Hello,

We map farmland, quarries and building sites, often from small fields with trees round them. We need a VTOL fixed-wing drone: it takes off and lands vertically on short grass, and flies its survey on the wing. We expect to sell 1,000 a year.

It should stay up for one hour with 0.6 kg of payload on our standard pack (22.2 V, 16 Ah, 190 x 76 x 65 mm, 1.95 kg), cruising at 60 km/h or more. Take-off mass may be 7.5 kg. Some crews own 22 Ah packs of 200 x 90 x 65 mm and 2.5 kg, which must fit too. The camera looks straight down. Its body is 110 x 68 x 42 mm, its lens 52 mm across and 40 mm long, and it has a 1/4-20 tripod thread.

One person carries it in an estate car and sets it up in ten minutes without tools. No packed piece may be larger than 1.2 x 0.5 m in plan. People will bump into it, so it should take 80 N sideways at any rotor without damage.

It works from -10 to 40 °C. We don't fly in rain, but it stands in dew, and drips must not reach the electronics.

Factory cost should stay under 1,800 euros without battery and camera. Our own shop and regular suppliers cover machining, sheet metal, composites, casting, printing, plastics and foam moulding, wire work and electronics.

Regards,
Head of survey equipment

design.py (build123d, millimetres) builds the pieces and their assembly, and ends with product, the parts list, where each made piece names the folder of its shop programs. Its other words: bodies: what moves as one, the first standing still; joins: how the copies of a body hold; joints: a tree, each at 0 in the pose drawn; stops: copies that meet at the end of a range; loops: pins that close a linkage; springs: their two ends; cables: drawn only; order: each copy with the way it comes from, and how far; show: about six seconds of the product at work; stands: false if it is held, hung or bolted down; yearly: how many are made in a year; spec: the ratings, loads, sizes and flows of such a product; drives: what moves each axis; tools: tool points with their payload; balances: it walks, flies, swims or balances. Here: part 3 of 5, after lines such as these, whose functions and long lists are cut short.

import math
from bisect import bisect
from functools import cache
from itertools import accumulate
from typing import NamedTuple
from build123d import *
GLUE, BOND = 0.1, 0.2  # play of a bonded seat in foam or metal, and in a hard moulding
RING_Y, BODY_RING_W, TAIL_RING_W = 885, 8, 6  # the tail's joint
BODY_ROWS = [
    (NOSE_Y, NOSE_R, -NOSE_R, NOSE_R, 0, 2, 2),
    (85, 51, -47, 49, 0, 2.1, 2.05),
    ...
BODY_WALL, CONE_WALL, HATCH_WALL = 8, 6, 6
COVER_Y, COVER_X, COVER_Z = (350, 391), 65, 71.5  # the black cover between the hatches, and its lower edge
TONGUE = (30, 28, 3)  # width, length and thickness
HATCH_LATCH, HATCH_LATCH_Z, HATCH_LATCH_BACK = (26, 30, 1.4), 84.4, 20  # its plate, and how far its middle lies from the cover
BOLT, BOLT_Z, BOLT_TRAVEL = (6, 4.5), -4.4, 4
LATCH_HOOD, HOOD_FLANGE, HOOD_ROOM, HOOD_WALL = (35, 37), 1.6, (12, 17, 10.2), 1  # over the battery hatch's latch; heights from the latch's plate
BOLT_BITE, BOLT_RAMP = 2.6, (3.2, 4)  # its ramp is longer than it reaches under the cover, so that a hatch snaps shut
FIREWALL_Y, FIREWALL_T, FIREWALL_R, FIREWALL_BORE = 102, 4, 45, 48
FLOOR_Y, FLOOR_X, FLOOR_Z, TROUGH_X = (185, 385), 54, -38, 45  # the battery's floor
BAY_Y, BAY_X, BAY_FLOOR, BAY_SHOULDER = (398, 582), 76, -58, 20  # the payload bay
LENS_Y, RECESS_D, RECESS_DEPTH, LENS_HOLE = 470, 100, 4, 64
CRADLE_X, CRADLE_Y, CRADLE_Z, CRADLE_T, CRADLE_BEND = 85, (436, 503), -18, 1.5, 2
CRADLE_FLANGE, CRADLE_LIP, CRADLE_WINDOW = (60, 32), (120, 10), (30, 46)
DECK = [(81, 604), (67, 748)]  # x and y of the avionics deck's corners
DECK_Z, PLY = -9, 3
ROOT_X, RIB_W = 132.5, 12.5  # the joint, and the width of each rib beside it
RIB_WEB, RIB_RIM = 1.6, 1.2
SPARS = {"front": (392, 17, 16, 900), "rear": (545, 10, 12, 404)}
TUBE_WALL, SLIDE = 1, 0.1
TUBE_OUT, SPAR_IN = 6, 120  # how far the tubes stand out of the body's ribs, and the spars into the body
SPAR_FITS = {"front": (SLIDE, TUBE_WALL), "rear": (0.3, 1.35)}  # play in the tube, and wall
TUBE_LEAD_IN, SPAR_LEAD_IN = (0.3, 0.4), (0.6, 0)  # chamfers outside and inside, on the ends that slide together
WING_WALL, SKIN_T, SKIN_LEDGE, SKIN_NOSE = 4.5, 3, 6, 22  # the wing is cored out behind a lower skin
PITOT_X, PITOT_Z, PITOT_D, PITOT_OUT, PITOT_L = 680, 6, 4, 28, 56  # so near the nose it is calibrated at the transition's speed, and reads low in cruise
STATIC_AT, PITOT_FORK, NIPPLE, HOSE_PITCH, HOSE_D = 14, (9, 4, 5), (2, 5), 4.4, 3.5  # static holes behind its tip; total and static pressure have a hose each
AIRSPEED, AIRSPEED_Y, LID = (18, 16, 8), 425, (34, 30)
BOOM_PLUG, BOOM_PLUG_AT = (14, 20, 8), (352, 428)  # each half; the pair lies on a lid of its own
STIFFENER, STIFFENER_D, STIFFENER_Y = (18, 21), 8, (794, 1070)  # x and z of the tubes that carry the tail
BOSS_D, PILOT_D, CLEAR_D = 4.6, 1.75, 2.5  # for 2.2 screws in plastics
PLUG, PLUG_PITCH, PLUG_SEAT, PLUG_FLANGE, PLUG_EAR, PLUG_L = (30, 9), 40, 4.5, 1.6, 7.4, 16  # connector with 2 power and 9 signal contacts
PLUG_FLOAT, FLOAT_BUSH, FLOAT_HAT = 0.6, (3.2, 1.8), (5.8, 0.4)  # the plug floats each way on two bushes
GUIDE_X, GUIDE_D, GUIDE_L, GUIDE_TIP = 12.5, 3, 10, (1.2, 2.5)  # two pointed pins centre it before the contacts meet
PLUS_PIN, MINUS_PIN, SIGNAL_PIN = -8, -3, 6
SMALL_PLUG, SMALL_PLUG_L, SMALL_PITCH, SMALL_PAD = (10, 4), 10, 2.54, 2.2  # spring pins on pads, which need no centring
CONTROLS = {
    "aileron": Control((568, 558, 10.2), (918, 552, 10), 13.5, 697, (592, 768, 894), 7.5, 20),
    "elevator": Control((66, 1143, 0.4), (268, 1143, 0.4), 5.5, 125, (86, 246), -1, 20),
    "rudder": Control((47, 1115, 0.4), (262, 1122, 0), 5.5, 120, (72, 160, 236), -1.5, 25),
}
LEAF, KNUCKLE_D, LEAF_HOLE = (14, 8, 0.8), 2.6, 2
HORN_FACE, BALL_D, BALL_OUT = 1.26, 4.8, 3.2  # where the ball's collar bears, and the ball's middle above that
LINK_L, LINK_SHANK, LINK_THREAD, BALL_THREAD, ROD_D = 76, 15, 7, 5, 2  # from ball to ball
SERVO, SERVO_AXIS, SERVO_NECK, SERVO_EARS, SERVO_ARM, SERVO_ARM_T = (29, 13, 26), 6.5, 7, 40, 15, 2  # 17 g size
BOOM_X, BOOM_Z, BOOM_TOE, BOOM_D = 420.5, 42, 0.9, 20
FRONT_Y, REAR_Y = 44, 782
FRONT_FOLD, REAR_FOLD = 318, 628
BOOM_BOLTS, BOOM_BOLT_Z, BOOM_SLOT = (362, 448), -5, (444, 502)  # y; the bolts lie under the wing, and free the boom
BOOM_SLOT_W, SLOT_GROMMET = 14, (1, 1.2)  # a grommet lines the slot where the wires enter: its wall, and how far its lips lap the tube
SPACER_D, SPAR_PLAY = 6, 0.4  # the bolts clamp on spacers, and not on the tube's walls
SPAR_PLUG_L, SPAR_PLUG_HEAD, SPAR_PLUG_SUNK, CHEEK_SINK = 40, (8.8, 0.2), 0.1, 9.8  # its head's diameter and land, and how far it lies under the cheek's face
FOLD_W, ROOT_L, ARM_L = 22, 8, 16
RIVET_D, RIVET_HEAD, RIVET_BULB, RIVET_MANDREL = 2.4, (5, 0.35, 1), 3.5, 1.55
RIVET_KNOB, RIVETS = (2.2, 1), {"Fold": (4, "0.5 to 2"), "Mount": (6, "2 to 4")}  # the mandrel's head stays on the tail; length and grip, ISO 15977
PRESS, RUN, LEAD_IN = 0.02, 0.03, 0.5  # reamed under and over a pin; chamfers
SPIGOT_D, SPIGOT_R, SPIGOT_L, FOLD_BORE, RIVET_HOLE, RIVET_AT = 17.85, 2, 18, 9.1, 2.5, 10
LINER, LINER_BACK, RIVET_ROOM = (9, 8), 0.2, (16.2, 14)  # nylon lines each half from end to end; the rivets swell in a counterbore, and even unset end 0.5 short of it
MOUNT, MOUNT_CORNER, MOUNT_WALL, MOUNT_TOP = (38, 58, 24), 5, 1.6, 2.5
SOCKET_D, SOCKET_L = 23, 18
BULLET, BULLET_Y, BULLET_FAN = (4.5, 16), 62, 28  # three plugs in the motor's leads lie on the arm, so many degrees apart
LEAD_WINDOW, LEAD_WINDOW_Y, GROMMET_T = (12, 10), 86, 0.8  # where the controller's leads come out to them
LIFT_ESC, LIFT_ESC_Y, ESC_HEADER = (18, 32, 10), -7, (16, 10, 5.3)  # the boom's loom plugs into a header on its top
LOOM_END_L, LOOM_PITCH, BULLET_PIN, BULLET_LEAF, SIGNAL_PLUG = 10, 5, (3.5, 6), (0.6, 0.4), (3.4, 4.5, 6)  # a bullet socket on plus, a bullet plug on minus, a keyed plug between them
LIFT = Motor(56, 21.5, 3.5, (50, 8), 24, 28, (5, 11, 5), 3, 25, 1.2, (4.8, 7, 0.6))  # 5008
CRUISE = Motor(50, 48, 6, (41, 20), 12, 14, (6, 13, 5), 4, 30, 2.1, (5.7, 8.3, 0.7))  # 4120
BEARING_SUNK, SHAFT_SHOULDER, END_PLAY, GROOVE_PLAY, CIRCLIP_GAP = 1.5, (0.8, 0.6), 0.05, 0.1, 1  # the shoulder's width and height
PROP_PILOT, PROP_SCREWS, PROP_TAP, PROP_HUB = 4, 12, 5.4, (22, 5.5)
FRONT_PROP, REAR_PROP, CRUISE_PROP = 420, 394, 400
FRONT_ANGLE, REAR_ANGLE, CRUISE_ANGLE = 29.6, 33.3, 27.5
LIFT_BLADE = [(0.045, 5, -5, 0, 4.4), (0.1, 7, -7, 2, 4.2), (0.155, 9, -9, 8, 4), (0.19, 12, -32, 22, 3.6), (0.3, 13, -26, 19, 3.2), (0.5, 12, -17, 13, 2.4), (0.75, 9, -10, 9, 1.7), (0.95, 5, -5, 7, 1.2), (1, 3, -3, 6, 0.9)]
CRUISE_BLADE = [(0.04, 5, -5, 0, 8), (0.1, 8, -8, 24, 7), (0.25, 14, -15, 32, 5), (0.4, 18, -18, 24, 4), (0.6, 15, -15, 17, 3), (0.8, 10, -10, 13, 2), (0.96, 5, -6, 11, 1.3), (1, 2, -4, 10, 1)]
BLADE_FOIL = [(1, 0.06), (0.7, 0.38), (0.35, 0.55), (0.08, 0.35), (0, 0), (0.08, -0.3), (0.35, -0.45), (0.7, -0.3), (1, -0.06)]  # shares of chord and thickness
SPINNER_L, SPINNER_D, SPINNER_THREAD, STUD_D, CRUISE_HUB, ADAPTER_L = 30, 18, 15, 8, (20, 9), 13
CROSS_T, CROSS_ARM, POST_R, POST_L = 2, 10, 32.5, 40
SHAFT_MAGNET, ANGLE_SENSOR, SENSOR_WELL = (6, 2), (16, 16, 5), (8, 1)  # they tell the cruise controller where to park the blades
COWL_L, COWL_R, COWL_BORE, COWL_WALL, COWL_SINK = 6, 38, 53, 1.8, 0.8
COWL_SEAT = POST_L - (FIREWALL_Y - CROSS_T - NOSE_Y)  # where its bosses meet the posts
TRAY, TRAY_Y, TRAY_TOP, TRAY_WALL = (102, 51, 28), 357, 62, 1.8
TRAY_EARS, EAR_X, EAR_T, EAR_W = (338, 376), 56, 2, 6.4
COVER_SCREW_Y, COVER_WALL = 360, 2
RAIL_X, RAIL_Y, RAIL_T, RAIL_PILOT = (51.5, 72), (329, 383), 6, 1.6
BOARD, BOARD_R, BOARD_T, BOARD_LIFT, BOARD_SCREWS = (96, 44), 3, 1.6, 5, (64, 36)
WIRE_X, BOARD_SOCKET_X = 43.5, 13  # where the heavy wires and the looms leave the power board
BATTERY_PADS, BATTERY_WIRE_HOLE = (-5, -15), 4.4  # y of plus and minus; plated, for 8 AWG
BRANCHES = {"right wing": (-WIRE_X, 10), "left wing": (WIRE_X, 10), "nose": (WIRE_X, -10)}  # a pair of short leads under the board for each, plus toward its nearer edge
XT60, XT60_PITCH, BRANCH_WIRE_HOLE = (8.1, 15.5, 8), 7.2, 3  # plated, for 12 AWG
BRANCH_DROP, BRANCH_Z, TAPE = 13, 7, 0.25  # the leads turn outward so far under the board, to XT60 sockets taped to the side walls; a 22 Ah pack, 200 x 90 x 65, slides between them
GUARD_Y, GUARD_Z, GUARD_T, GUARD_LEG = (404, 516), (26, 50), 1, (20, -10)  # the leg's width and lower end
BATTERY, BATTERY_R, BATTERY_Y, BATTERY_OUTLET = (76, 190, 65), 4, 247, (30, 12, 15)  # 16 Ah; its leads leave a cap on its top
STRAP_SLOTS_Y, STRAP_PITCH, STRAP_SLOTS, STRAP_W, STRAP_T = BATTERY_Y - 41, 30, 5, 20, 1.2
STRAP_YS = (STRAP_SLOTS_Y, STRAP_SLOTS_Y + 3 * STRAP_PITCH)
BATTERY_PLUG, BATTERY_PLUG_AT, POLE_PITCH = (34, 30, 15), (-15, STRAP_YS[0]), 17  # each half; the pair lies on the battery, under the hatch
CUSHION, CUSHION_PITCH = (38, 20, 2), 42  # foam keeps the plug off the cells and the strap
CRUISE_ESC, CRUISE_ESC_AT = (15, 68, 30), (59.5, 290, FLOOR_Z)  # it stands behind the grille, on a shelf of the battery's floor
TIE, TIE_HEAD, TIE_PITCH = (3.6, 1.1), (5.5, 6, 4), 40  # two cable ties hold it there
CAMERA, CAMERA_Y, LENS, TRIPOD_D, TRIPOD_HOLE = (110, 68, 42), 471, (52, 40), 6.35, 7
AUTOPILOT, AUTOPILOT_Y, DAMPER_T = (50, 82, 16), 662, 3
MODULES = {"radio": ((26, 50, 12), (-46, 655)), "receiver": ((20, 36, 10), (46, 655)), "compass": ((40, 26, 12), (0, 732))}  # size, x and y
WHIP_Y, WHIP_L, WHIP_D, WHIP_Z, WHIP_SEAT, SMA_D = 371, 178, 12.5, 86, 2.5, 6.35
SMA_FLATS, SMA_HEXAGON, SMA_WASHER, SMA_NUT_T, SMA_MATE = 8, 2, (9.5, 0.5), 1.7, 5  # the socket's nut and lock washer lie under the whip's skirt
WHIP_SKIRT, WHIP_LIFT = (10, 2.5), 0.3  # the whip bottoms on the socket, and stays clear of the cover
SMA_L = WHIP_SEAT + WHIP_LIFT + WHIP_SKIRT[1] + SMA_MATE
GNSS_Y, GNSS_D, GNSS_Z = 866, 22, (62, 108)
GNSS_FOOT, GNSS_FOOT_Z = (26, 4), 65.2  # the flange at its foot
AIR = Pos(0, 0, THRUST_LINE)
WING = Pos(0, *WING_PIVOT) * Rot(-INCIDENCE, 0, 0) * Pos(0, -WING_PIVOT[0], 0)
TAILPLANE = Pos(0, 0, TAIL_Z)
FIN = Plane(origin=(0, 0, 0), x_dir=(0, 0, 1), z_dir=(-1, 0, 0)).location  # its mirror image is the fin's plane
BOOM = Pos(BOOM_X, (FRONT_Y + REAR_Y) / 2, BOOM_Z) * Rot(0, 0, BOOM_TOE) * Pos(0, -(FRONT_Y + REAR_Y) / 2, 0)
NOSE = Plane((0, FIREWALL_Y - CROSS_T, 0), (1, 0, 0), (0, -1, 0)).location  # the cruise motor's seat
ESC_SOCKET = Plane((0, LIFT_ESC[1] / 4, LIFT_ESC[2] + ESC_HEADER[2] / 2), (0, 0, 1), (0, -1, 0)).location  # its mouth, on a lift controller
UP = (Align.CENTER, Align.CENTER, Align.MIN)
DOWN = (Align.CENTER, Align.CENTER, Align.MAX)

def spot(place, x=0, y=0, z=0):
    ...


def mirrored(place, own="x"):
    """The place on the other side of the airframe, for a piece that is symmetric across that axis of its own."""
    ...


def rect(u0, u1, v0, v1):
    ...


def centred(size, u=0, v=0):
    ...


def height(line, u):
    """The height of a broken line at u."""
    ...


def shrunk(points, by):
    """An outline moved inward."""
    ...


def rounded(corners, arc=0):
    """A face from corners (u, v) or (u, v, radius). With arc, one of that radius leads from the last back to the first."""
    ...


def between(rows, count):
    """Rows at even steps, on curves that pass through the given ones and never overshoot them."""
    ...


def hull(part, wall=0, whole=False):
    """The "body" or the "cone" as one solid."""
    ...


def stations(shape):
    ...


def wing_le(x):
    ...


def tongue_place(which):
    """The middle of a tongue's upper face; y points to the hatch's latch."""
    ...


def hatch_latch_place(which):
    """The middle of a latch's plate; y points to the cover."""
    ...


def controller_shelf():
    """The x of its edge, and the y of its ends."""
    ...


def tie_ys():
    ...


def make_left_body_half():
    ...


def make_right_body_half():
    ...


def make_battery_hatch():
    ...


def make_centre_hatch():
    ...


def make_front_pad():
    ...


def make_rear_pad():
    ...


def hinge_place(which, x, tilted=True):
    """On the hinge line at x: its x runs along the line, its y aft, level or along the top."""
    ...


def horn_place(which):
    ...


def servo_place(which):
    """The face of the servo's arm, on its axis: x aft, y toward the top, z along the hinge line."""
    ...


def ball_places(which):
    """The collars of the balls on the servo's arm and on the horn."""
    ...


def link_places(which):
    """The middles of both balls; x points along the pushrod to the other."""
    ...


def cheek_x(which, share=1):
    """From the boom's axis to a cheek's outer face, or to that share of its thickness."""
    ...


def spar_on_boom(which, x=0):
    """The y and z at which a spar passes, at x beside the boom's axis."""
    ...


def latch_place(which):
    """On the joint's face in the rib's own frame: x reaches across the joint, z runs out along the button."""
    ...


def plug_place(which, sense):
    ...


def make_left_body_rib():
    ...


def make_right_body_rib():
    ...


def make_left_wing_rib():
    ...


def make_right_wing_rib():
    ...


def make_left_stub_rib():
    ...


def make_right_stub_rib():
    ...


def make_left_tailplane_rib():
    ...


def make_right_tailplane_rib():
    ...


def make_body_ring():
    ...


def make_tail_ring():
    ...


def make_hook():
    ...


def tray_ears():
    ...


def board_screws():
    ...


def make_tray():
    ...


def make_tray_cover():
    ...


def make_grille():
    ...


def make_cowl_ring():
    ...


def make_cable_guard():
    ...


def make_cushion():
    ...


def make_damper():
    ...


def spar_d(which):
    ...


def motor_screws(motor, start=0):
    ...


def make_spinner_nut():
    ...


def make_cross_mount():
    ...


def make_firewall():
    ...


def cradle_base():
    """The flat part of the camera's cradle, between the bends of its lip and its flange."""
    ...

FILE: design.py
def make_cradle():
    t, r = CRADLE_T, CRADLE_BEND
    with BuildPart() as cradle:
        extrude(Pos(0, 0, CRADLE_Z) * cradle_base(), amount=-t)
        for y, sense, (width, tall) in ((CRADLE_Y[0], -1, CRADLE_LIP), (CRADLE_Y[1], 1, CRADLE_FLANGE)):
            with BuildSketch(Plane.YZ):
                inner, outer = y + sense * r, y + sense * (r + t)
                with BuildLine():
                    Polyline((inner, CRADLE_Z + r), (inner, CRADLE_Z + tall), (outer, CRADLE_Z + tall), (outer, CRADLE_Z + r))
                    RadiusArc((outer, CRADLE_Z + r), (y, CRADLE_Z - t), sense * (r + t))
                    Line((y, CRADLE_Z - t), (y, CRADLE_Z))
                    RadiusArc((y, CRADLE_Z), (inner, CRADLE_Z + r), -sense * r)
                make_face()
            extrude(amount=width / 2, both=True)
        with Locations(Plane((0, CRADLE_Y[1] + r + t, CRADLE_Z + CAMERA[2] / 2), z_dir=(0, 1, 0))):
            Hole(TRIPOD_HOLE / 2, 2 * t)  # for the 1/4-20 tripod screw
    return cradle.part


def strap_slots():
    return [(side * (BATTERY[0] / 2 + STRAP_T / 2), STRAP_SLOTS_Y + k * STRAP_PITCH) for side in (-1, 1) for k in range(STRAP_SLOTS)]


def make_battery_floor():
    edge, (y0, y1) = controller_shelf()
    with BuildPart() as floor:
        with BuildSketch(Plane.XY.offset(FLOOR_Z)):
            add(rounded([(*corner, 3) for corner in rect(-FLOOR_X, FLOOR_X, *FLOOR_Y)]))
            add(rounded([(*corner, 3) for corner in rect(0, edge, y0, y1)]))
            with Locations(*strap_slots()):
                RectangleRounded(3, STRAP_W + 2, 1, mode=Mode.SUBTRACT)
            with Locations(*((edge - CRUISE_ESC[0] - 1.5, y) for y in tie_ys())):
                RectangleRounded(3, TIE[0] + 2, 0.8, mode=Mode.SUBTRACT)
            with Locations((0, sum(STRAP_YS) / 2), (0, FLOOR_Y[1] - 38)):
                RectangleRounded(50, 50, 8, mode=Mode.SUBTRACT)
        extrude(amount=-PLY)
    return floor.part


def make_deck():
    with BuildPart() as deck:
        with BuildSketch(Plane.XY.offset(DECK_Z)):
            add(rounded([(x, y, 3) for x, y in DECK] + [(-x, y, 3) for x, y in DECK[::-1]]))
            with Locations((0, AUTOPILOT_Y)):
                RectangleRounded(AUTOPILOT[0] - 28, AUTOPILOT[1] - 28, 4, mode=Mode.SUBTRACT)
            with Locations((0, DECK[1][1] - 36)), GridLocations(84, 0, 2, 1):
                RectangleRounded(30, 46, 6, mode=Mode.SUBTRACT)
        extrude(amount=-PLY)
    return deck.part


def make_rail():
    with BuildPart() as rail:
        with BuildSketch():
            add(rounded([(*corner, 2) for corner in rect(*RAIL_X, *RAIL_Y)]))
            with Locations(*((EAR_X, y) for y in (*TRAY_EARS, COVER_SCREW_Y))):
                Circle(RAIL_PILOT / 2, mode=Mode.SUBTRACT)
        extrude(amount=RAIL_T / 2, both=True)
    return rail.part


def make_tongue():
    with BuildPart() as tongue:
        with BuildSketch():
            RectangleRounded(*TONGUE[:2], 5)
        extrude(amount=-TONGUE[2])
    return tongue.part

def make_power_board():
    with BuildPart() as board:
        with BuildSketch():
            RectangleRounded(*BOARD, BOARD_R)
            with Locations(*centred(BOARD_SCREWS)):
                Circle(CLEAR_D / 2, mode=Mode.SUBTRACT)
            with Locations(*BRANCHES.values()), GridLocations(0, XT60_PITCH, 1, 2):
                Circle(BRANCH_WIRE_HOLE / 2, mode=Mode.SUBTRACT)
            with Locations(*((-WIRE_X, y) for y in BATTERY_PADS)):
                Circle(BATTERY_WIRE_HOLE / 2, mode=Mode.SUBTRACT)
        extrude(amount=BOARD_T)
    return board.part


# ---- Bought: carbon tubes, cut and drilled to order ----


def make_tube(d, length, rivets=(), wall=TUBE_WALL, lead_in=(0, 0)):
    with BuildPart() as tube:
        Cylinder(d / 2, length, align=UP)
        if lead_in[0]:
            chamfer(tube.edges().filter_by(GeomType.CIRCLE), lead_in[0])
        if wall:
            Hole(d / 2 - wall)
        if lead_in[1]:
            chamfer(tube.edges().filter_by(GeomType.CIRCLE).sort_by(SortBy.RADIUS)[:2], lead_in[1])
        for z in rivets:
            with Locations(Pos(0, 0, z) * Rot(90, 0, 0)):
                Hole(RIVET_HOLE / 2)
    return tube.part


def make_boom():
    y0, y1 = FRONT_FOLD + ROOT_L, REAR_FOLD - ROOT_L
    with BuildPart() as boom:
        with BuildSketch(Plane.XZ.offset(-y0)):
            RectangleRounded(BOOM_D, BOOM_D, 1.5)
            RectangleRounded(BOOM_D - 2 * TUBE_WALL, BOOM_D - 2 * TUBE_WALL, 0.5, mode=Mode.SUBTRACT)
        extrude(amount=y0 - y1)
        with BuildSketch():
            with Locations((0, sum(BOOM_SLOT) / 2)):
                RectangleRounded(BOOM_SLOT_W, BOOM_SLOT[1] - BOOM_SLOT[0], 3)
        extrude(amount=BOOM_D, mode=Mode.SUBTRACT)
        with Locations((0, y0 + RIVET_AT, 0), (0, y1 - RIVET_AT, 0)):
            Hole(RIVET_HOLE / 2)
        with Locations(*(Pos(0, y, BOOM_BOLT_Z) * Rot(0, 90, 0) for y in BOOM_BOLTS)):
            Hole((SPACER_D + GLUE) / 2)
    return boom.part


def arm_length(end):
    return {"front": FRONT_FOLD - FRONT_Y, "rear": REAR_Y - REAR_FOLD}[end] - ARM_L - MOUNT[1] / 2


def make_arm(end):
    """From the motor's mount; its top is toward -y."""
    with BuildPart() as arm:
        add(make_tube(BOOM_D, arm_length(end), (RIVET_AT, arm_length(end) - RIVET_AT)))
        with BuildSketch(Plane.XZ):
            with Locations((0, LEAD_WINDOW_Y - MOUNT[1] / 2)):
                RectangleRounded(*LEAD_WINDOW, 3)
        extrude(amount=BOOM_D, mode=Mode.SUBTRACT)
    return arm.part


def spar_length(which):
    return SPARS[which][3] - (ROOT_X - SPAR_IN)


def make_spar(which):
    return make_tube(spar_d(which), spar_length(which), wall=SPAR_FITS[which][1], lead_in=SPAR_LEAD_IN)


def make_centre_tube(which):
    return make_tube(SPARS[which][2], 2 * (ROOT_X + TUBE_OUT), lead_in=TUBE_LEAD_IN)


# ---- Bought: motors and propellers ----


def motor_levels(motor):
    """The stator's lower face, the top of the bearing tube, and the underside of the bell's end."""
    low = motor.base + motor.stator[1] / 3 + 0.8
    return low, low + motor.stator[1] + 0.5, motor.height - (2.5 if motor is LIFT else 4)


def make_motor_base(motor):
    _, top, _ = motor_levels(motor)
    with BuildPart() as base:
        Cylinder(16 if motor is LIFT else motor.bell / 2, motor.base, align=UP)
        Cylinder(motor.bearing[1] / 2 + 2, top, align=UP)
        Hole(motor.bearing[1] / 2 - 1)
        for z, outward in zip(bearing_levels(motor), (-1, 1)):
            with Locations((0, 0, z + motor.bearing[2] / 2 + outward)):
                Cylinder(motor.bearing[1] / 2, motor.bearing[2] + 2, mode=Mode.SUBTRACT)
        with Locations(*motor_screws(motor)):
            Cylinder(motor.screw / 2, motor.base, align=UP, mode=Mode.SUBTRACT)
    return base.part


def bearing_levels(motor):
    return BEARING_SUNK, motor_levels(motor)[1] - motor.bearing[2]


def make_motor_bearing(motor):
    bore, outside, width = motor.bearing
    with BuildPart() as bearing:
        Cylinder(outside / 2, width, align=UP)
        Hole(bore / 2 + 0.02)
    return bearing.part


def make_motor_circlip(motor):
    groove_d, outside, thick = motor.circlip
    with BuildPart() as circlip:
        with BuildSketch(Plane.XY.offset(BEARING_SUNK - END_PLAY)):
            Circle(outside / 2)
            Circle(groove_d / 2, mode=Mode.SUBTRACT)
            with Locations((outside / 2, 0)):
                Rectangle(outside, CIRCLIP_GAP, mode=Mode.SUBTRACT)
        extrude(amount=-thick)
    return circlip.part


@cache
def make_motor_stator(motor):
    (d, stack), (low, _, _) = motor.stator, motor_levels(motor)
    root = d * (0.32 if motor is LIFT else 0.27)
    pitch, turns = 2 * math.pi / motor.teeth, stack / 5
    with BuildPart() as stator:
        with BuildSketch(Plane.XY.offset(low)):
            Circle(d / 2)
            Circle(d / 2 - 1.2, mode=Mode.SUBTRACT)
            with PolarLocations(d / 2, motor.teeth, 180 / motor.teeth):
                Rectangle(4, 1.5, mode=Mode.SUBTRACT)
            Circle(root)
            Circle(motor.bearing[1] / 2 + 2, mode=Mode.SUBTRACT)
        extrude(amount=stack)
        with BuildSketch(Plane.XY.offset(low - turns)):  # the coils
            with PolarLocations(0, motor.teeth):
                half, tip = 0.42 * pitch, d / 2 - 1.1
                Polygon((root - 0.5, -half * root), (tip, -half * tip * 0.8), (tip, half * tip * 0.8), (root - 0.5, half * root), align=None)
        extrude(amount=stack + 2 * turns)
    return stator.part


@cache
def make_motor_bell(motor):
    (d, stack), (low, tube, roof), r = motor.stator, motor_levels(motor), motor.bell / 2
    shaft, (shoulder, shoulder_h), (groove_d, _, clip) = motor.bearing[0] / 2, SHAFT_SHOULDER, motor.circlip
    with BuildPart() as bell:
        with Locations((0, 0, motor.base + 1.5)):
            Cylinder(r, motor.height - motor.base - 1.5, align=UP)
        fillet(bell.edges().group_by(Axis.Z)[-1], 2)
        Cylinder(r - motor.iron, roof, align=UP, mode=Mode.SUBTRACT)
        with BuildSketch(Plane.XY.offset(low)):  # the magnets
            with PolarLocations((d / 2 + r - motor.iron) / 2 + 0.4, motor.poles):
                Rectangle(r - d / 2 - motor.iron, 0.75 * math.pi * d / motor.poles)
        extrude(amount=stack)
        with Locations((0, 0, tube + shoulder_h)):
            Cylinder(9 if motor is LIFT else 6, roof - tube, align=UP)
            Cylinder(shaft + shoulder, shoulder_h, align=DOWN)
        Cylinder(shaft, roof, align=UP)
        with BuildSketch(Plane.XY.offset(BEARING_SUNK - END_PLAY - clip)):  # the circlip's groove
            Circle(shaft + 1)
            Circle(groove_d / 2, mode=Mode.SUBTRACT)
        extrude(amount=clip + GROOVE_PLAY, mode=Mode.SUBTRACT)
        with Locations((0, 0, motor.height)):
            if motor is LIFT:
                Cylinder(PROP_PILOT / 2, PROP_HUB[1] - 1, align=UP)
                with GridLocations(PROP_SCREWS, 0, 2, 1):
                    Cylinder(1.5, PROP_TAP, align=DOWN, mode=Mode.SUBTRACT)  # M3
            else:
                Cylinder(CRUISE_HUB[0] / 2 - 2, ADAPTER_L, align=UP)
                Cylinder(STUD_D / 2, ADAPTER_L + CRUISE_HUB[1] + SPINNER_THREAD - 3, align=UP)  # M8
        if motor is CRUISE:  # windows between its spokes
            with BuildSketch(Plane.XY.offset(roof)):
                with PolarLocations(0, 6):
                    add(rounded([(11, -3, 1.5), (r - 4, -8, 2.5), (r - 4, 8, 2.5), (11, 3, 1.5)]))
            extrude(amount=motor.height - roof, mode=Mode.SUBTRACT)
    return bell.part


def blade(rows, radius, hand):
    """A blade along x; hand is 1 if it turns anticlockwise as seen from +z, where it pulls."""
    rows, sections, shank = [(share * radius, *rest) for share, *rest in rows], [], 3
    for x, lead, trail, pitch, thick in rows[:shank] + between(rows[shank:], 16):
        points = [(Pos(x, 0, 0) * Rot(pitch, 0, 0) * Pos(0, lead - (lead - trail) * a, thick * h)).position for a, h in BLADE_FOIL]
        points = [Vector(p.X, hand * p.Y, p.Z) for p in points]
        sections.append(Wire([Edge.make_spline(points, parameters=stations([(a, h / 8) for a, h in BLADE_FOIL])), Edge.make_line(points[-1], points[0])]))
    return Solid.make_loft(sections[: shank + 1], ruled=True).fuse(Solid.make_loft(sections[shank:]))


def make_propeller(rows, diameter, hand, hub, bore, screws=0):
    one = Pos(0, 0, hub[1] / 2) * blade(rows, diameter / 2, hand)
    with BuildPart() as propeller:
        Cylinder(hub[0] / 2, hub[1], align=UP)
        add([one, Rot(0, 0, 180) * one])
        Hole(bore / 2 + 0.03)
        if screws:
            with GridLocations(screws, 0, 2, 1):
                Hole(1.55)
    return propeller.part


def make_lift_propeller(end, hand):
    return make_propeller(LIFT_BLADE, {"front": FRONT_PROP, "rear": REAR_PROP}[end], hand, PROP_HUB, PROP_PILOT, PROP_SCREWS)


def make_cruise_propeller():
    return make_propeller(CRUISE_BLADE, CRUISE_PROP, 1, CRUISE_HUB, STUD_D)


# ---- Bought: servos, links and hinges ----


def make_servo_case():
    length, width, tall = SERVO
    with BuildPart() as case:
        with Locations((SERVO_AXIS - length / 2, 0, -SERVO_NECK)):
            Box(length, width, tall, align=DOWN)
            fillet(case.edges().filter_by(Axis.Z), 1)
            with Locations((0, 0, -4)):
                Box(SERVO_EARS, width, 2, align=DOWN)
        with Locations((0, 0, -SERVO_NECK)):
            Cylinder(width / 2 - 0.7, 2.8, align=UP)
            Cylinder(2.5, 6, mode=Mode.SUBTRACT)
    return case.part


def make_servo_arm():
    with BuildPart() as arm:
        with BuildSketch():
            with Locations((0, -SERVO_ARM / 2)):
                SlotCenterToCenter(SERVO_ARM, 5.4, rotation=90)
            with Locations((0, -SERVO_ARM)):
                Circle(ROD_D / 2, mode=Mode.SUBTRACT)  # M2
        extrude(amount=-SERVO_ARM_T)
        Cylinder(3.5, 4.1, align=DOWN)
        Cylinder(2.47, SERVO_NECK + 2.9, align=DOWN)
        Cylinder(2, 1, align=UP)
    return arm.part


def make_ball():
    with BuildPart() as ball:
        with Locations((0, 0, BALL_OUT)):
            Sphere(BALL_D / 2)
        Cylinder(1.2, BALL_OUT, align=UP)
        with BuildSketch():
            RegularPolygon(2, 6, major_radius=False)
        extrude(amount=0.8)
        Cylinder(ROD_D / 2, BALL_THREAD, align=DOWN)  # M2
    return ball.part


def make_ball_socket():
    with BuildPart() as socket:
        Cylinder(BALL_D / 2 + 1.4, 2.6)
        with BuildSketch(Plane.YZ.offset(BALL_D / 2 + 0.8)):
            Circle(2.1)
        extrude(amount=LINK_SHANK - BALL_D / 2 - 0.8)
        Sphere(BALL_D / 2 + 0.03, mode=Mode.SUBTRACT)
        with Locations(Plane.YZ.offset(LINK_SHANK)):
            Hole(ROD_D / 2, LINK_THREAD + 1.5)  # M2
    return socket.part


def make_hinge_leaf(sense):
    """The leaf ahead of the pin (-1) carries it; the one behind (1) turns on it."""
    width, length, thick = LEAF
    with BuildPart() as leaf:
        with Locations((0, sense * (KNUCKLE_D / 2 + 0.2 + length / 2), 0)):
            Box(width, length, thick)
            with GridLocations(width / 3, 0, 3, 1):
                Hole(LEAF_HOLE / 2)
        knuckles = [(0, width / 3 - 0.2)] if sense > 0 else [(-width / 3, width / 3), (width / 3, width / 3)]
        for x, wide in knuckles:
            with Locations((x, 0, 0)):
                Cylinder(KNUCKLE_D / 2, wide, rotation=(0, 90, 0))
            with Locations((x, sense * KNUCKLE_D / 2, 0)):
                Box(wide, 1, thick)
        Cylinder(0.5 + 0.03 * (sense > 0), width, rotation=(0, 90, 0), mode=Mode.SUBTRACT if sense > 0 else Mode.ADD)
    return leaf.part


def make_latch_case():
    with BuildPart() as case:
        with BuildSketch():
            RectangleRounded(*HATCH_LATCH[:2], 2)
        extrude(amount=-HATCH_LATCH[2])
        Box(2 * BOLT[0], HATCH_LATCH[1] - 2, BOLT[1] - BOLT_Z + 1.2, align=DOWN)
        with Locations((0, 3, BOLT_Z + 0.1)):
            Box(BOLT[0] + 0.2, HATCH_LATCH[1], BOLT[1] + 0.2, align=DOWN, mode=Mode.SUBTRACT)
        with BuildSketch():
            with Locations((0, -BOLT_TRAVEL / 2)):
                Rectangle(4.2, 4 + BOLT_TRAVEL)
        extrude(amount=BOLT_Z, mode=Mode.SUBTRACT)
    return case.part


def make_latch_hood():
    """As it lies on the battery's hatch; the bolt's knob moves inside it."""
    (wide, long, tall), middle, low = HOOD_ROOM, COVER_Y[0] - HATCH_LATCH_BACK, HATCH_LATCH_Z - 2
    dome_y = middle - BOLT_TRAVEL / 2
    with BuildPart() as hood:
        for (width, length), y, top in ((LATCH_HOOD, middle, HOOD_FLANGE), ((wide + 2 * HOOD_WALL, long + 2 * HOOD_WALL), dome_y, tall + HOOD_WALL)):
            with BuildSketch(Plane.XY.offset(low)):
                with Locations((0, y)):
                    RectangleRounded(width, length, 4)
            extrude(amount=HATCH_LATCH_Z + top - low)
        with BuildSketch(Plane.XY.offset(low)):
            with Locations((0, dome_y)):
                RectangleRounded(wide, long, 3)
        extrude(amount=HATCH_LATCH_Z + tall - low, mode=Mode.SUBTRACT)
        add(hull("body", whole=True), mode=Mode.SUBTRACT)
    return hood.part


def make_latch_bolt():
    tip, low = HATCH_LATCH_BACK + BOLT_BITE, BOLT_Z - BOLT[1]
    with BuildPart() as bolt:
        with BuildSketch(Plane.YZ):
            Polygon((-6, low), (tip - BOLT_RAMP[0], low), (tip, low + BOLT_RAMP[1]), (tip, BOLT_Z), (-6, BOLT_Z), align=None)
        extrude(amount=BOLT[0] / 2, both=True)
        with Locations((0, 0, BOLT_Z)):
            Box(4, 4, 2 - BOLT_Z, align=UP)
        with Locations((0, 0, 2)):
            Cylinder(3.5, 7, align=UP)
        fillet(bolt.edges().group_by(Axis.Z)[-1], 1.5)
    return bolt.part


# ---- Bought: connectors and electronics ----


def contacts():
    """x, y, diameter and length of a connector's pins."""
    return [(x, 0, 3.5, 7) for x in (PLUS_PIN, MINUS_PIN)] + [(SIGNAL_PIN + 2.5 * i, 2.5 * k, 1, 5) for i in (-1, 0, 1) for k in (-1, 0, 1)]


def make_connector(male):
    tip_d, tip_l = GUIDE_TIP
    with BuildPart() as connector:
        with BuildSketch():
            RectangleRounded(*PLUG, 2)
        extrude(amount=PLUG_L)
        with BuildSketch(Plane.XY.offset(PLUG_SEAT)):
            SlotCenterToCenter(PLUG_PITCH, PLUG_EAR)
            with GridLocations(PLUG_PITCH, 0, 2, 1):
                Circle(FLOAT_BUSH[0] / 2 + PLUG_FLOAT if male else CLEAR_D / 2, mode=Mode.SUBTRACT)
        extrude(amount=-PLUG_FLANGE)
        for x, y, d, length in contacts():
            with Locations((x, y)):
                if male:
                    Cylinder(d / 2, length, align=DOWN)
                else:
                    Cylinder(d / 2 + 0.05, length + 1, align=UP, mode=Mode.SUBTRACT)
        with GridLocations(2 * GUIDE_X, 0, 2, 1):
            if male:
                Cylinder(GUIDE_D / 2, GUIDE_L - tip_l, align=DOWN)
                with Locations((0, 0, -GUIDE_L)):
                    Cone(tip_d / 2, GUIDE_D / 2, tip_l, align=UP)
            else:
                with Locations(Rot(180, 0, 0)):
                    CounterSinkHole((GUIDE_D + RUN) / 2, GUIDE_D / 2 + LEAD_IN, GUIDE_L + 1, 90)
    return connector.part


def make_float_bush():
    """It stands on z = 0; the screw's head bears on its hat."""
    with BuildPart() as bush:
        Cylinder(FLOAT_BUSH[0] / 2, FLOAT_BUSH[1], align=UP)
        with Locations((0, 0, FLOAT_BUSH[1])):
            Cylinder(FLOAT_HAT[0] / 2, FLOAT_HAT[1], align=UP)
        Hole(1.15)
    return bush.part


def make_contact_block(sprung):
    """Three spring pins, pressed in as fitted, or the three pads that they bear on."""
    d, proud = (1, 0.8) if sprung else (SMALL_PAD, 0.1)
    with BuildPart() as block:
        with BuildSketch(Plane.XY.offset(proud)):
            RectangleRounded(*SMALL_PLUG, 0.5)
        extrude(amount=SMALL_PLUG_L - proud)
        with GridLocations(SMALL_PITCH, 0, 3, 1):
            Cylinder(d / 2, proud, align=UP)
    return block.part


def make_cable_connector(size, male, nose):
    """A half of a pair that meet at z = 0, keyed by two cut corners."""
    thick, width, length = size
    key = lambda inset: rounded(shrunk([(-thick / 2, width / 2), (-thick / 2, thick / 4 - width / 2), (-thick / 4, -width / 2), (thick / 4, -width / 2), (thick / 2, thick / 4 - width / 2), (thick / 2, width / 2)], inset))
    with BuildPart() as connector:
        extrude(key(0), amount=length, dir=(0, 0, -1 if male else 1))
        if male:
            extrude(key(1), amount=nose + 0.5, dir=(0, 0, -1), mode=Mode.SUBTRACT)
        else:
            extrude(key(1 - PRESS / 2), amount=nose, dir=(0, 0, -1))
    return connector.part


def make_battery_connector(male):
    width, length, tall = BATTERY_PLUG
    return make_cable_connector((tall, width, length), male, 12)


def make_branch_connector(male):
    """XT60: the socket is on the board's leads."""
    return make_cable_connector((*XT60[:2], 2 * XT60[2]), True, 7) if male else make_cable_connector(XT60, False, 7)


def make_boom_connector(male):
    return make_cable_connector(BOOM_PLUG[::-1], male, 6)


def bullet_pin():
    """Hollow, and slit crosswise into four leaves that spring against the socket."""
    (d, length), (wall, slit) = BULLET_PIN, BULLET_LEAF
    with BuildPart() as leaves:
        Cylinder((d + PRESS) / 2, length, align=UP)
        chamfer(leaves.edges().group_by(Axis.Z)[-1], wall / 2)
        with BuildSketch(Plane.XY.offset(wall)):
            Circle(d / 2 - wall)
            Rectangle(2 * d, slit)
            Rectangle(slit, 2 * d)
        extrude(amount=length, mode=Mode.SUBTRACT)
    return leaves.part


def make_loom_end(male):
    """A bullet plug or socket in its sleeve; it meets the controller's header at z = 0."""
    d, length = BULLET_PIN
    with BuildPart() as end:
        Cylinder(BULLET[0] / 2, LOOM_END_L, align=DOWN)
        if male:
            add(bullet_pin())
        else:
            Hole(d / 2, length + 0.5)
    return end.part


def make_signal_plug():
    return make_cable_connector(SIGNAL_PLUG, True, 3)


def make_lift_controller():
    (width, length, tall), (d, depth) = ESC_HEADER, BULLET_PIN
    with BuildPart() as controller:
        add(make_case(LIFT_ESC, 1.5))
        with Locations(ESC_SOCKET):
            Box(tall, width, length, align=UP)
            add(make_cable_connector(SIGNAL_PLUG, False, 3))
            with Locations(Pos(0, -LOOM_PITCH, 0) * Rot(180, 0, 0)):
                add(bullet_pin())
            with Locations((0, LOOM_PITCH, 0)):
                Cylinder(d / 2, depth + 0.5, align=UP, mode=Mode.SUBTRACT)
    return controller.part


def make_battery():
    width, length, tall = BATTERY_OUTLET
    with BuildPart() as battery:
        add(make_case(BATTERY, BATTERY_R))
        with BuildSketch(Plane.XY.offset(BATTERY[2])):
            with Locations((BATTERY_PLUG_AT[0], BATTERY_R + (length - BATTERY[1]) / 2)):
                RectangleRounded(width, length, 2)
        extrude(amount=tall)
    return battery.part


def make_bullet():
    """Plug and socket, mated, along z."""
    d, length = BULLET
    with BuildPart() as bullet:
        Cylinder(d / 2 - 0.5, length, align=UP)
        for z, tall in ((0, 0.3 * length), (0.35 * length, 0.65 * length)):
            with Locations((0, 0, z)):
                Cylinder(d / 2, tall, align=UP)
    return bullet.part


def make_grommet():
    """It lines the window in an arm whose axis is y."""
    width, length = (size - GLUE for size in LEAD_WINDOW)
    with BuildPart() as grommet:
        with BuildSketch():
            RectangleRounded(width + 2, length + 2, 4)
        extrude(amount=BOOM_D)
        Cylinder(BOOM_D / 2 + GROMMET_T, 2 * length, rotation=(90, 0, 0), mode=Mode.INTERSECT)
        Cylinder(BOOM_D / 2, 2 * length, rotation=(90, 0, 0), mode=Mode.SUBTRACT)
        with BuildSketch():
            RectangleRounded(width, length, 3)
        extrude(amount=BOOM_D / 2 + GROMMET_T / 2)
        Cylinder(BOOM_D / 2 + GROMMET_T, 2 * length, rotation=(90, 0, 0), mode=Mode.INTERSECT)
        Cylinder(BOOM_D / 2 - TUBE_WALL - 0.3, 2 * length, rotation=(90, 0, 0), mode=Mode.SUBTRACT)
        with BuildSketch():
            RectangleRounded(width - 2 * GROMMET_T, length - 2 * GROMMET_T, 3 - GROMMET_T)
        extrude(amount=BOOM_D, mode=Mode.SUBTRACT)
    return grommet.part


def make_slot_grommet():
    """It lines the slot in a boom; the tube's top is z = 0."""
    (wall, lap), length = SLOT_GROMMET, BOOM_SLOT[1] - BOOM_SLOT[0]
    outline = lambda more: (BOOM_SLOT_W + 2 * more, length + 2 * more, 3 + more)
    with BuildPart() as grommet:
        for more, z, tall in ((lap, 0, GROMMET_T), (-GLUE / 2, -TUBE_WALL, TUBE_WALL), (lap, -TUBE_WALL - GROMMET_T, GROMMET_T)):
            with BuildSketch(Plane.XY.offset(z)):
                RectangleRounded(*outline(more))
                RectangleRounded(*outline(-wall), mode=Mode.SUBTRACT)
            extrude(amount=tall)
    return grommet.part


def make_tie():
    """Drawn tight round the cruise controller and its shelf."""
    (width, thick), half, top = TIE, CRUISE_ESC[0] / 2, CRUISE_ESC[2]
    with BuildPart() as tie:
        with BuildSketch(Plane.XZ):
            add(rounded([(-half - thick, -PLY - thick, thick), (half + thick, -PLY - thick, thick), (half + thick, top + thick, 2 + thick), (-half - thick, top + thick, 2 + thick)]))
            add(rounded([(-half, -PLY), (half, -PLY), (half, top, 2), (-half, top, 2)]), mode=Mode.SUBTRACT)
        extrude(amount=width / 2, both=True)
        with Locations((0, 0, top)):
            Box(*TIE_HEAD, align=UP)
    return tie.part


def make_case(size, r=2, ports=()):
    """A unit in its case or sleeve, with sockets in its top."""
    with BuildPart() as case:
        Box(*size, align=UP)
        fillet(case.edges(), r)
        for x, y in ports:
            with Locations((x, y, size[2])):
                Box(8.6, 5, 1.5, align=UP)
    return case.part


def make_angle_sensor():
    """Its well keeps it off the magnet on the shaft."""
    with BuildPart() as sensor:
        add(make_case(ANGLE_SENSOR, 1))
        Cylinder(SENSOR_WELL[0] / 2, SENSOR_WELL[1], align=UP, mode=Mode.SUBTRACT)
    return sensor.part


def make_strap():
    half, top, under = BATTERY[0] / 2, BATTERY[2], -PLY
    with BuildPart() as strap:
        with BuildSketch(Plane.XZ):
            add(rounded([(-half - STRAP_T, under - STRAP_T, 1), (half + STRAP_T, under - STRAP_T, 1), (half + STRAP_T, top + STRAP_T, BATTERY_R + STRAP_T), (-half - STRAP_T, top + STRAP_T, BATTERY_R + STRAP_T)]))
            add(rounded([(-half, under), (half, under), (half, top, BATTERY_R), (-half, top, BATTERY_R)]), mode=Mode.SUBTRACT)
        extrude(amount=STRAP_W / 2, both=True)
    return strap.part


def make_camera():
    """It lies on its front, and looks down."""
    with BuildPart() as camera:
        with Locations((0, CAMERA_Y - LENS_Y, 0)):
            Box(*CAMERA, align=UP)
        fillet(camera.edges(), 4)
        Cylinder(LENS[0] / 2, LENS[1], align=DOWN)
        with Locations((0, 0, -LENS[1])):
            Cylinder(LENS[0] / 2 - 5, 3, align=UP, mode=Mode.SUBTRACT)
        with Locations(Plane((0, CAMERA_Y - LENS_Y + CAMERA[1] / 2, CAMERA[2] / 2), z_dir=(0, 1, 0))):
            Hole(TRIPOD_D / 2, 7)  # 1/4-20
    return camera.part


def make_camera_screw():
    with BuildPart() as screw:
        Cylinder(9, 5, align=UP)
        chamfer(screw.edges().group_by(Axis.Z)[-1], 0.8)
        Cylinder(TRIPOD_D / 2, 7, align=DOWN)  # 1/4-20
    return screw.part


def make_whip():
    r, (skirt_d, skirt_l) = WHIP_D / 2, WHIP_SKIRT
    with BuildPart() as whip:
        with BuildSketch(Plane.XZ):
            add(rounded([(0, 0), (r, 0), (r, WHIP_L * 0.3), (r * 0.85, WHIP_L * 0.55), (r * 0.4, WHIP_L, r * 0.3), (0, WHIP_L)]))
        revolve(axis=Axis.Z)
        Cylinder(skirt_d / 2, skirt_l, align=UP, mode=Mode.SUBTRACT)
        Cylinder(SMA_D / 2, skirt_l + SMA_MATE, align=UP, mode=Mode.SUBTRACT)  # SMA, 1/4-36
    return whip.part


def make_aerial_socket():
    with BuildPart() as socket:
        with BuildSketch():
            RegularPolygon(SMA_FLATS / 2, 6, major_radius=False)
        extrude(amount=-SMA_HEXAGON)
        Cylinder(2.2, 8, align=DOWN)
        Cylinder(SMA_D / 2, SMA_L, align=UP)  # SMA, 1/4-36
    return socket.part


def make_satellite_aerial():
    with BuildPart() as aerial:
        Cylinder(GNSS_D / 2, GNSS_Z[1] - GNSS_Z[0], align=UP)
        fillet(aerial.edges().group_by(Axis.Z)[-1], 3)
        with Locations((0, 0, GNSS_FOOT_Z - GNSS_Z[0])):
            Cylinder(GNSS_FOOT[0] / 2, GNSS_FOOT[1], align=UP)
        fillet(aerial.edges().filter_by(GeomType.CIRCLE).group_by(SortBy.RADIUS)[-1].sort_by(Axis.Z)[-1], 1.5)
        Cylinder(4, 8, align=DOWN)
    return aerial.part


def make_pitot():
    """Its mouth leads to one nipple, and the ring of static holes to the other."""
    with BuildPart() as pitot:
        Cylinder(PITOT_D / 2, PITOT_L, align=UP)
        fillet(pitot.edges().group_by(Axis.Z)[0], 1.2)
        Cylinder(0.6, STATIC_AT / 2, align=UP, mode=Mode.SUBTRACT)
        with Locations(*(Rot(0, 0, turn) * Pos(PITOT_D / 2, 0, STATIC_AT) * Rot(0, 90, 0) for turn in range(0, 360, 90))):
            Hole(0.3, 0.7)
        with Locations((0, 0, PITOT_L)):
            Box(*PITOT_FORK, align=UP)
        with Locations((0, 0, PITOT_L + PITOT_FORK[2])), GridLocations(HOSE_PITCH, 0, 2, 1):
            Cylinder(NIPPLE[0] / 2, NIPPLE[1], align=UP)
            Cylinder(0.5, NIPPLE[1], align=UP, mode=Mode.SUBTRACT)
    return pitot.part


def make_airspeed_sensor():
    with BuildPart() as sensor:
        add(make_case(AIRSPEED, 1))
        with BuildSketch(Plane.XZ.offset(AIRSPEED[1] / 2)):
            with Locations((0, PITOT_Z - SKIN_T)), GridLocations(HOSE_PITCH, 0, 2, 1):
                Circle(NIPPLE[0] / 2)
                Circle(0.5, mode=Mode.SUBTRACT)
        extrude(amount=NIPPLE[1])
    return sensor.part


# ---- Bought: fasteners ----


def make_screw(d, length, head, tall, drive):
    """The head bears on z = 0. drive: across the flats of its socket, or 0 for a cross recess."""
    with BuildPart() as screw:
        Cylinder(head / 2, tall, align=UP)
        fillet(screw.edges().group_by(Axis.Z)[-1], 0.3 if tall >= d else 0.7 * tall if drive else 0.5 * tall)
        Cylinder(d / 2, length, align=DOWN)
        chamfer(screw.edges().group_by(Axis.Z)[0], 0.12 * d if drive else 0.4 * d)
        with BuildSketch(Plane.XY.offset(tall)):
            if drive:
                RegularPolygon(drive / 2, 6, major_radius=False)
            else:
                Rectangle(d, 0.25 * d)
                Rectangle(0.25 * d, d)
        extrude(amount=-0.6 * tall, mode=Mode.SUBTRACT)
    return screw.part


@cache
def make_tapping_screw():
    return make_screw(2.2, 6.5, 4.2, 1.83, 0)


@cache
def make_button_screw(d, length):
    return make_screw(d, length, *{2.5: (4.7, 1.4, 1.5), 3: (5.7, 1.65, 2), 4: (7.6, 2.2, 2.5)}[d])


def make_boom_bolt():
    return make_screw(3, 35, 5.5, 3, 2.5)


def make_hexagon(d, tall, collar=0):
    """A nut or standoff, or with a collar a lock nut."""
    flats = {2: 4, 3: 5.5, SMA_D: SMA_FLATS}[d]
    with BuildPart() as nut:
        with BuildSketch():
            RegularPolygon(flats / 2, 6, major_radius=False)
        extrude(amount=tall)
        if collar:
            Cylinder(flats / 2 - 0.15, tall + collar, align=UP)
        Hole(d / 2)
    return nut.part


def make_washer(d=7, bore=3.2, tall=0.5):
    """A washer or spacer, for M3 unless its sizes say otherwise."""
    with BuildPart() as washer:
        Cylinder(d / 2, tall, align=UP)
        Hole(bore / 2)
    return washer.part


def make_bush(d, bore, length):
    with BuildPart() as bush:
        Cylinder(d / 2, length, align=UP)
        Hole(bore / 2)
        fillet(bush.edges().filter_by(GeomType.CIRCLE), min(0.3, (d - bore) / 5))
    return bush.part


def make_dowel(d, length):
    with BuildPart() as dowel:
        Cylinder(d / 2, length, align=UP)
        chamfer(dowel.edges().filter_by(GeomType.CIRCLE), d / 10)
    return dowel.part


def make_rivet(which, grip):
    """A blind rivet as set, in a stack of that thickness, with what stays of its mandrel."""
    d, (head, rim, crown), bore, (knob, knob_l) = RIVET_D, RIVET_HEAD, RIVET_MANDREL / 2, RIVET_KNOB
    end = -min(grip + d, RIVETS[which][0])
    with BuildPart() as body:
        with BuildSketch(Plane.XZ):
            with BuildLine():
                Polyline((head / 2, rim), (head / 2, 0), (d / 2, 0), (d / 2, -grip))
                Spline((d / 2, -grip), (RIVET_BULB / 2, 0.4 * end - 0.6 * grip), (0.54 * d, end), tangents=((1, 0), (-0.2, -1)))  # swollen by the mandrel
                Polyline((0.54 * d, end), (knob / 2, end), (knob / 2, end - knob_l / 2), (knob / 4, end - knob_l), (0, end - knob_l), (0, 0), (bore, 0), (bore, crown))
                ThreePointArc((bore, crown), (0.32 * head, rim + 0.72 * (crown - rim)), (head / 2, rim))
            make_face()
        revolve(axis=Axis.Z)
    return body.part


# ---- Where everything stands. A station is a place on the left side, and whether its mirror image is meant. ----

SIDES, ENDS = ("left", "right"), ("front", "rear")
ARMS = [(side, end) for side in SIDES for end in ENDS]
SURFACES = {"left aileron": (WING, False), "right aileron": (WING, True), "left elevator": (TAILPLANE, False), "right elevator": (TAILPLANE, True), "rudder": (FIN, True)}
JOINTS = {"left wing": (WING, False), "right wing": (WING, True), "tail": (Pos(), False), "left tailplane": (TAILPLANE, False), "right tailplane": (TAILPLANE, True)}
HATCHES = ("battery", "centre")
ROTOR_ANGLE = {"front": 90 - FRONT_ANGLE, "rear": 90 + REAR_ANGLE}
FLIP, ALONG_X, ALONG_Y = Rot(180, 0, 0), Rot(0, 90, 0), Rot(-90, 0, 0)


def kind(name):
    return name.split()[-1]


def one(place=Pos()):
    return [(place, False)]


def pair(place=Pos()):
    return [(place, False), (place, True)]


def at_each(names, place):
    """A station on each control surface or at each joint."""
    return [(frame * place(kind(name)), right) for name, (frame, right) in names.items()]


def on_arms(place):
    return [(BOOM * place(end), side == "right") for side, end in ARMS]


def places(stations, *within, own="x"):
    return [AIR * (mirrored(at * place, own) if right else at * place) for at, right in stations for place in within or [Pos()]]


def motor_seat(end):
    return Pos(0, {"front": FRONT_Y, "rear": REAR_Y}[end], MOUNT[2] / 2)


FOLDS = on_arms(lambda end: Pos(0, FRONT_FOLD, 0) * FLIP if end == "front" else Pos(0, REAR_FOLD, 0))
MOUNTS = on_arms(lambda end: motor_seat(end) * Rot(0, 0, 180 * (end == "rear")))
ROTORS = on_arms(lambda end: motor_seat(end) * Rot(0, 0, ROTOR_ANGLE[end]))
PROPELLERS = places(ROTORS, Pos(0, 0, LIFT.height))
CRUISE_ROTOR = one(NOSE * Rot(0, 0, 90 + CRUISE_ANGLE))
LATCHES = at_each(JOINTS, latch_place)
SOCKETS, PLUGS = (at_each(JOINTS, lambda which: plug_place(which, sense)) for sense in (-1, 1))
SERVOS, HORNS = at_each(SURFACES, servo_place), at_each(SURFACES, horn_place)
BALLS = [station for both in zip(*(at_each(SURFACES, lambda which: ball_places(which)[k]) for k in (0, 1))) for station in both]
LINKS = [station for both in zip(*(at_each(SURFACES, lambda which: link_places(which)[k]) for k in (0, 1))) for station in both]
HINGES = [(frame * hinge_place(kind(name), x, False), right) for name, (frame, right) in SURFACES.items() for x in CONTROLS[kind(name)].hinges]
BALL_NUTS = [(at * Pos(0, 0, -grip) * FLIP, right) for (at, right), grip in zip(BALLS, [SERVO_ARM_T, 2 * HORN_FACE] * len(SURFACES))]
POSTS = [Rot(0, 0, turn) * Pos(POST_R, 0, 0) for turn in range(0, 360, 90)]
BOARD_Z = TRAY_TOP - TRAY[2] + TRAY_WALL + BOARD_LIFT
AUTOPILOT_Z = DECK_Z + DAMPER_T
PITOT = WING * Pos(PITOT_X, wing_le(PITOT_X) - PITOT_OUT, PITOT_Z) * ALONG_Y
AIRSPEED_AT = (PITOT_X, AIRSPEED_Y, SKIN_T)
BOOM_JOINT = WING * Plane((*BOOM_PLUG_AT, SKIN_T + BOOM_PLUG[2] / 2), (0, 0, 1), (-1, 0, 0)).location  # where plug and socket meet; z points into the socket
SPAR_PLUG_SEAT = WING * Pos(spot(BOOM, cheek_x("inner", 0), spar_on_boom("rear")[0]).X - SPAR_PLUG_SUNK, *SPARS["rear"][:2]) * ALONG_X
CUSHION_Z = FLOOR_Z + BATTERY[2] + CUSHION[2]
BATTERY_JOINT = Plane((*BATTERY_PLUG_AT, CUSHION_Z + BATTERY_PLUG[2] / 2), (0, 0, 1), (0, -1, 0)).location
SIDE_WALL = [(y, half - BODY_WALL) for y, half, *_ in between(BODY_ROWS, 24)]  # y and x of its inside, on the widest line
BRANCH_JOINTS = {name: Pos(math.copysign(height(SIDE_WALL, TRAY_Y + y) - TAPE - XT60[0] / 2, x), TRAY_Y + y, BRANCH_Z) * Rot(0, 0, 180 * (y < 0)) for name, (x, y) in BRANCHES.items()}
LIFT_CONTROLLERS = places(MOUNTS, Pos(0, LIFT_ESC_Y, -MOUNT[2]))
ARM_AXIS = Pos(0, 0, -MOUNT[2] / 2)  # in the frame of a motor's mount
BULLETS = [ARM_AXIS * Rot(0, side * BULLET_FAN, 0) * Pos(0, BULLET_Y, (BOOM_D + BULLET[0]) / 2) * ALONG_Y for side in (-1, 0, 1)]
PLUG_EARS = [Pos(side * PLUG_PITCH / 2, 0, PLUG_SEAT) * FLIP for side in (-1, 1)]
# the autopilot's sockets, from its middle
PORTS = {"right wing": (-16.5, -34), "power": (-5.5, -34), "servo rail": (5.5, -34), "left wing": (16.5, -34), "camera": (-11, -20), "cruise": (11, -20), "radio": (-16.5, 14), "receiver": (16.5, 14), "compass": (-8, 34), "tail": (8, 34)}


def rivets(y, r):
    """Above and below a tube."""
    return [Pos(0, y, r), Pos(0, y, -r) * FLIP]

FOLD_RIVETS, FOLD_GRIP = places(FOLDS, *rivets(-ROOT_L - RIVET_AT, BOOM_D / 2), *rivets(ARM_L + RIVET_AT, BOOM_D / 2)), (BOOM_D - RIVET_ROOM[0]) / 2 + 0.15
MOUNT_RIVETS, MOUNT_GRIP = places(MOUNTS, *(ARM_AXIS * at for at in rivets(MOUNT[1] / 2 + RIVET_AT, SOCKET_D / 2))), (SOCKET_D - BOOM_D) / 2 + TUBE_WALL + 0.1
LINERS = {"Root": ROOT_L + SPIGOT_L - LINER_BACK, "Knuckle": ARM_L + SPIGOT_L - LINER_BACK}  # their lengths


def module_place(which):
    return AIR * Pos(*MODULES[which][1], DECK_Z)


if __name__ == "__main__":
    assembly = Compound(
        children=[
            # the body
            AIR * make_left_body_half(),  # Left body half-1
            AIR * make_right_body_half(),  # Right body half-1
            AIR * make_battery_hatch(),  # Battery hatch-1
            AIR * make_centre_hatch(),  # Centre hatch-1
            *[AIR * tongue_place(which) * make_tongue() for which in HATCHES],  # Tongue
            AIR * hatch_latch_place("battery") * make_latch_case(),  # Battery hatch latch-1
            AIR * hatch_latch_place("battery") * make_latch_bolt(),  # Battery hatch bolt-1
            AIR * make_latch_hood(),  # Latch hood-1
            AIR * hatch_latch_place("centre") * make_latch_case(),  # Centre hatch latch-1
            AIR * hatch_latch_place("centre") * make_latch_bolt(),  # Centre hatch bolt-1
            AIR * make_front_pad(),  # Front pad-1
            AIR * make_rear_pad(),  # Rear pad-1
            AIR * make_battery_floor(),  # Battery floor-1
            AIR * make_deck(),  # Deck-1
            AIR * make_cradle(),  # Camera cradle-1
            *[place * make_rail() for place in places(pair(Pos(0, 0, TRAY_TOP - EAR_T - RAIL_T / 2)), own="z")],  # Rail
            *[place * make_cable_guard() for place in places(pair(Pos(BAY_X - GUARD_T / 2, 0, 0)))],  # Cable guard
            AIR * WING * Pos(-ROOT_X - TUBE_OUT, *SPARS["front"][:2]) * ALONG_X * make_centre_tube("front"),  # Front centre tube-1
            AIR * WING * Pos(-ROOT_X - TUBE_OUT, *SPARS["rear"][:2]) * ALONG_X * make_centre_tube("rear"),  # Rear centre tube-1
            *[place * make_tube(STIFFENER_D + 2 * TUBE_WALL, RING_Y - RIB_WEB - STIFFENER_Y[0]) for place in places(pair(Pos(STIFFENER[0], STIFFENER_Y[0], STIFFENER[1]) * ALONG_Y))],  # Tail sleeve
            AIR * make_grille(),  # Grille-1
            AIR * make_tray(),  # Tray-1
            *[AIR * Pos(x, y, TRAY_TOP) * make_tapping_screw() for x, y in tray_ears()],  # Tray screw
            AIR * make_tray_cover(),  # Tray cover-1
            *[place * make_tapping_screw() for place in places(pair(Pos(EAR_X, COVER_SCREW_Y, TRAY_TOP - EAR_T + COVER_WALL)))],  # Tray cover screw
            # the nose
            AIR * NOSE * make_firewall(),  # Firewall-1
            AIR * NOSE * make_cross_mount(),  # Cross mount-1
            AIR * NOSE * Pos(0, 0, -CROSS_T) * FLIP * make_angle_sensor(),  # Angle sensor-1
            *[AIR * NOSE * Pos(x, y, -CROSS_T) * FLIP * make_button_screw(4, 8) for x, y in motor_screws(CRUISE)],  # Cruise motor screw, thread lock
            *[place * make_hexagon(3, POST_L) for place in places(one(NOSE), *POSTS)],  # Post
            *[place * Pos(0, 0, -CROSS_T - FIREWALL_T) * FLIP * make_washer() for place in places(one(NOSE), *POSTS)],  # Firewall washer
            *[place * Pos(0, 0, -CROSS_T - FIREWALL_T - 0.5) * FLIP * make_button_screw(3, 12) for place in places(one(NOSE), *POSTS)],  # Firewall screw, thread lock
            AIR * NOSE * Pos(0, 0, POST_L - COWL_SEAT) * make_cowl_ring(),  # Cowl ring-1
            *[place * Pos(0, 0, POST_L - COWL_SEAT + COWL_L - COWL_SINK) * make_button_screw(3, 10) for place in places(one(NOSE), *POSTS)],  # Cowl screw, nylon patch
            AIR * NOSE * make_motor_base(CRUISE),  # Cruise motor base-1
            AIR * NOSE * make_motor_stator(CRUISE),  # Cruise motor stator-1
            *[AIR * NOSE * Pos(0, 0, z) * make_motor_bearing(CRUISE) for z in bearing_levels(CRUISE)],  # Cruise motor bearing
            places(CRUISE_ROTOR)[0] * make_motor_bell(CRUISE),  # Cruise motor bell-1
            places(CRUISE_ROTOR)[0] * make_motor_circlip(CRUISE),  # Cruise motor circlip-1
            places(CRUISE_ROTOR, Pos(0, 0, -SHAFT_MAGNET[1]))[0] * make_dowel(*SHAFT_MAGNET),  # Shaft magnet-1
            places(CRUISE_ROTOR, Pos(0, 0, CRUISE.height + ADAPTER_L))[0] * make_cruise_propeller(),  # Cruise propeller-1
            places(CRUISE_ROTOR, Pos(0, 0, CRUISE.height + ADAPTER_L + CRUISE_HUB[1]))[0] * make_spinner_nut(),  # Spinner nut-1
            # what it carries
            AIR * Pos(CRUISE_ESC_AT) * make_case(CRUISE_ESC),  # Cruise controller-1
            *[AIR * Pos(CRUISE_ESC_AT[0], y, FLOOR_Z) * make_tie() for y in tie_ys()],  # Cable tie
            AIR * Pos(0, BATTERY_Y, FLOOR_Z) * make_battery(),  # Battery-1
            *[AIR * Pos(0, y, FLOOR_Z) * make_strap() for y in STRAP_YS],  # Strap
            *[AIR * Pos(*BATTERY_PLUG_AT, CUSHION_Z) * Pos(0, side * CUSHION_PITCH / 2, 0) * make_cushion() for side in (-1, 1)],  # Cushion
            AIR * BATTERY_JOINT * make_battery_connector(True),  # Battery plug-1
            AIR * BATTERY_JOINT * make_battery_connector(False),  # Battery socket-1
            AIR * Pos(0, TRAY_Y, BOARD_Z) * make_power_board(),  # Power board-1
            *[AIR * place * make_branch_connector(False) for place in BRANCH_JOINTS.values()],  # Board socket
            *[AIR * place * make_branch_connector(True) for place in BRANCH_JOINTS.values()],  # Harness plug
            *[AIR * Pos(x, y, BOARD_Z + BOARD_T) * make_tapping_screw() for x, y in board_screws()],  # Board screw
            AIR * Pos(0, AUTOPILOT_Y, DECK_Z) * make_damper(),  # Damper-1
            AIR * Pos(0, AUTOPILOT_Y, AUTOPILOT_Z) * make_case(AUTOPILOT, 3, PORTS.values()),  # Autopilot-1
            module_place("radio") * make_case(MODULES["radio"][0], 1.5, [(0, -18), (0, 14)]),  # Telemetry radio-1
            module_place("receiver") * make_case(MODULES["receiver"][0], 1.5, [(0, 14)]),  # Receiver-1
            module_place("compass") * make_case(MODULES["compass"][0], 1.5, [(-8, -6), (-8, 6)]),  # Satellite receiver-1
            AIR * Pos(0, LENS_Y, CRADLE_Z) * make_camera(),  # Camera-1
            AIR * Pos(0, CRADLE_Y[1] + CRADLE_BEND + CRADLE_T, CRADLE_Z + CAMERA[2] / 2) * ALONG_Y * make_camera_screw(),  # Camera thumb screw-1
            AIR * Pos(0, WHIP_Y, WHIP_Z - WHIP_SEAT) * make_aerial_socket(),  # Aerial socket-1
            AIR * Pos(0, WHIP_Y, WHIP_Z) * make_washer(SMA_WASHER[0], SMA_D + 0.15, SMA_WASHER[1]),  # Aerial lock washer-1
            AIR * Pos(0, WHIP_Y, WHIP_Z + SMA_WASHER[1]) * make_hexagon(SMA_D, SMA_NUT_T),  # Aerial nut-1
            AIR * Pos(0, WHIP_Y, WHIP_Z + WHIP_LIFT) * make_whip(),  # Whip aerial-1
            AIR * Pos(0, GNSS_Y, GNSS_Z[0]) * make_satellite_aerial(),  # Satellite aerial-1
            # the joints of wings and tail
            AIR * WING * make_left_body_rib(),  # Left body rib-1
            AIR * WING * make_right_body_rib(),  # Right body rib-1
            AIR * WING * make_left_wing_rib(),  # Left wing rib-1
            AIR * WING * make_right_wing_rib(),  # Right wing rib-1
            AIR * make_body_ring(),  # Body ring-1
            AIR * make_tail_ring(),  # Tail ring-1
            AIR * TAILPLANE * make_left_stub_rib(),  # Left stub rib-1
            AIR * TAILPLANE * make_right_stub_rib(),  # Right stub rib-1
            AIR * TAILPLANE * make_left_tailplane_rib(),  # Left tailplane rib-1
            AIR * TAILPLANE * make_right_tailplane_rib(),  # Right tailplane rib-1
            *[place * make_hook() for place in places(LATCHES, own="y")],  # Hook
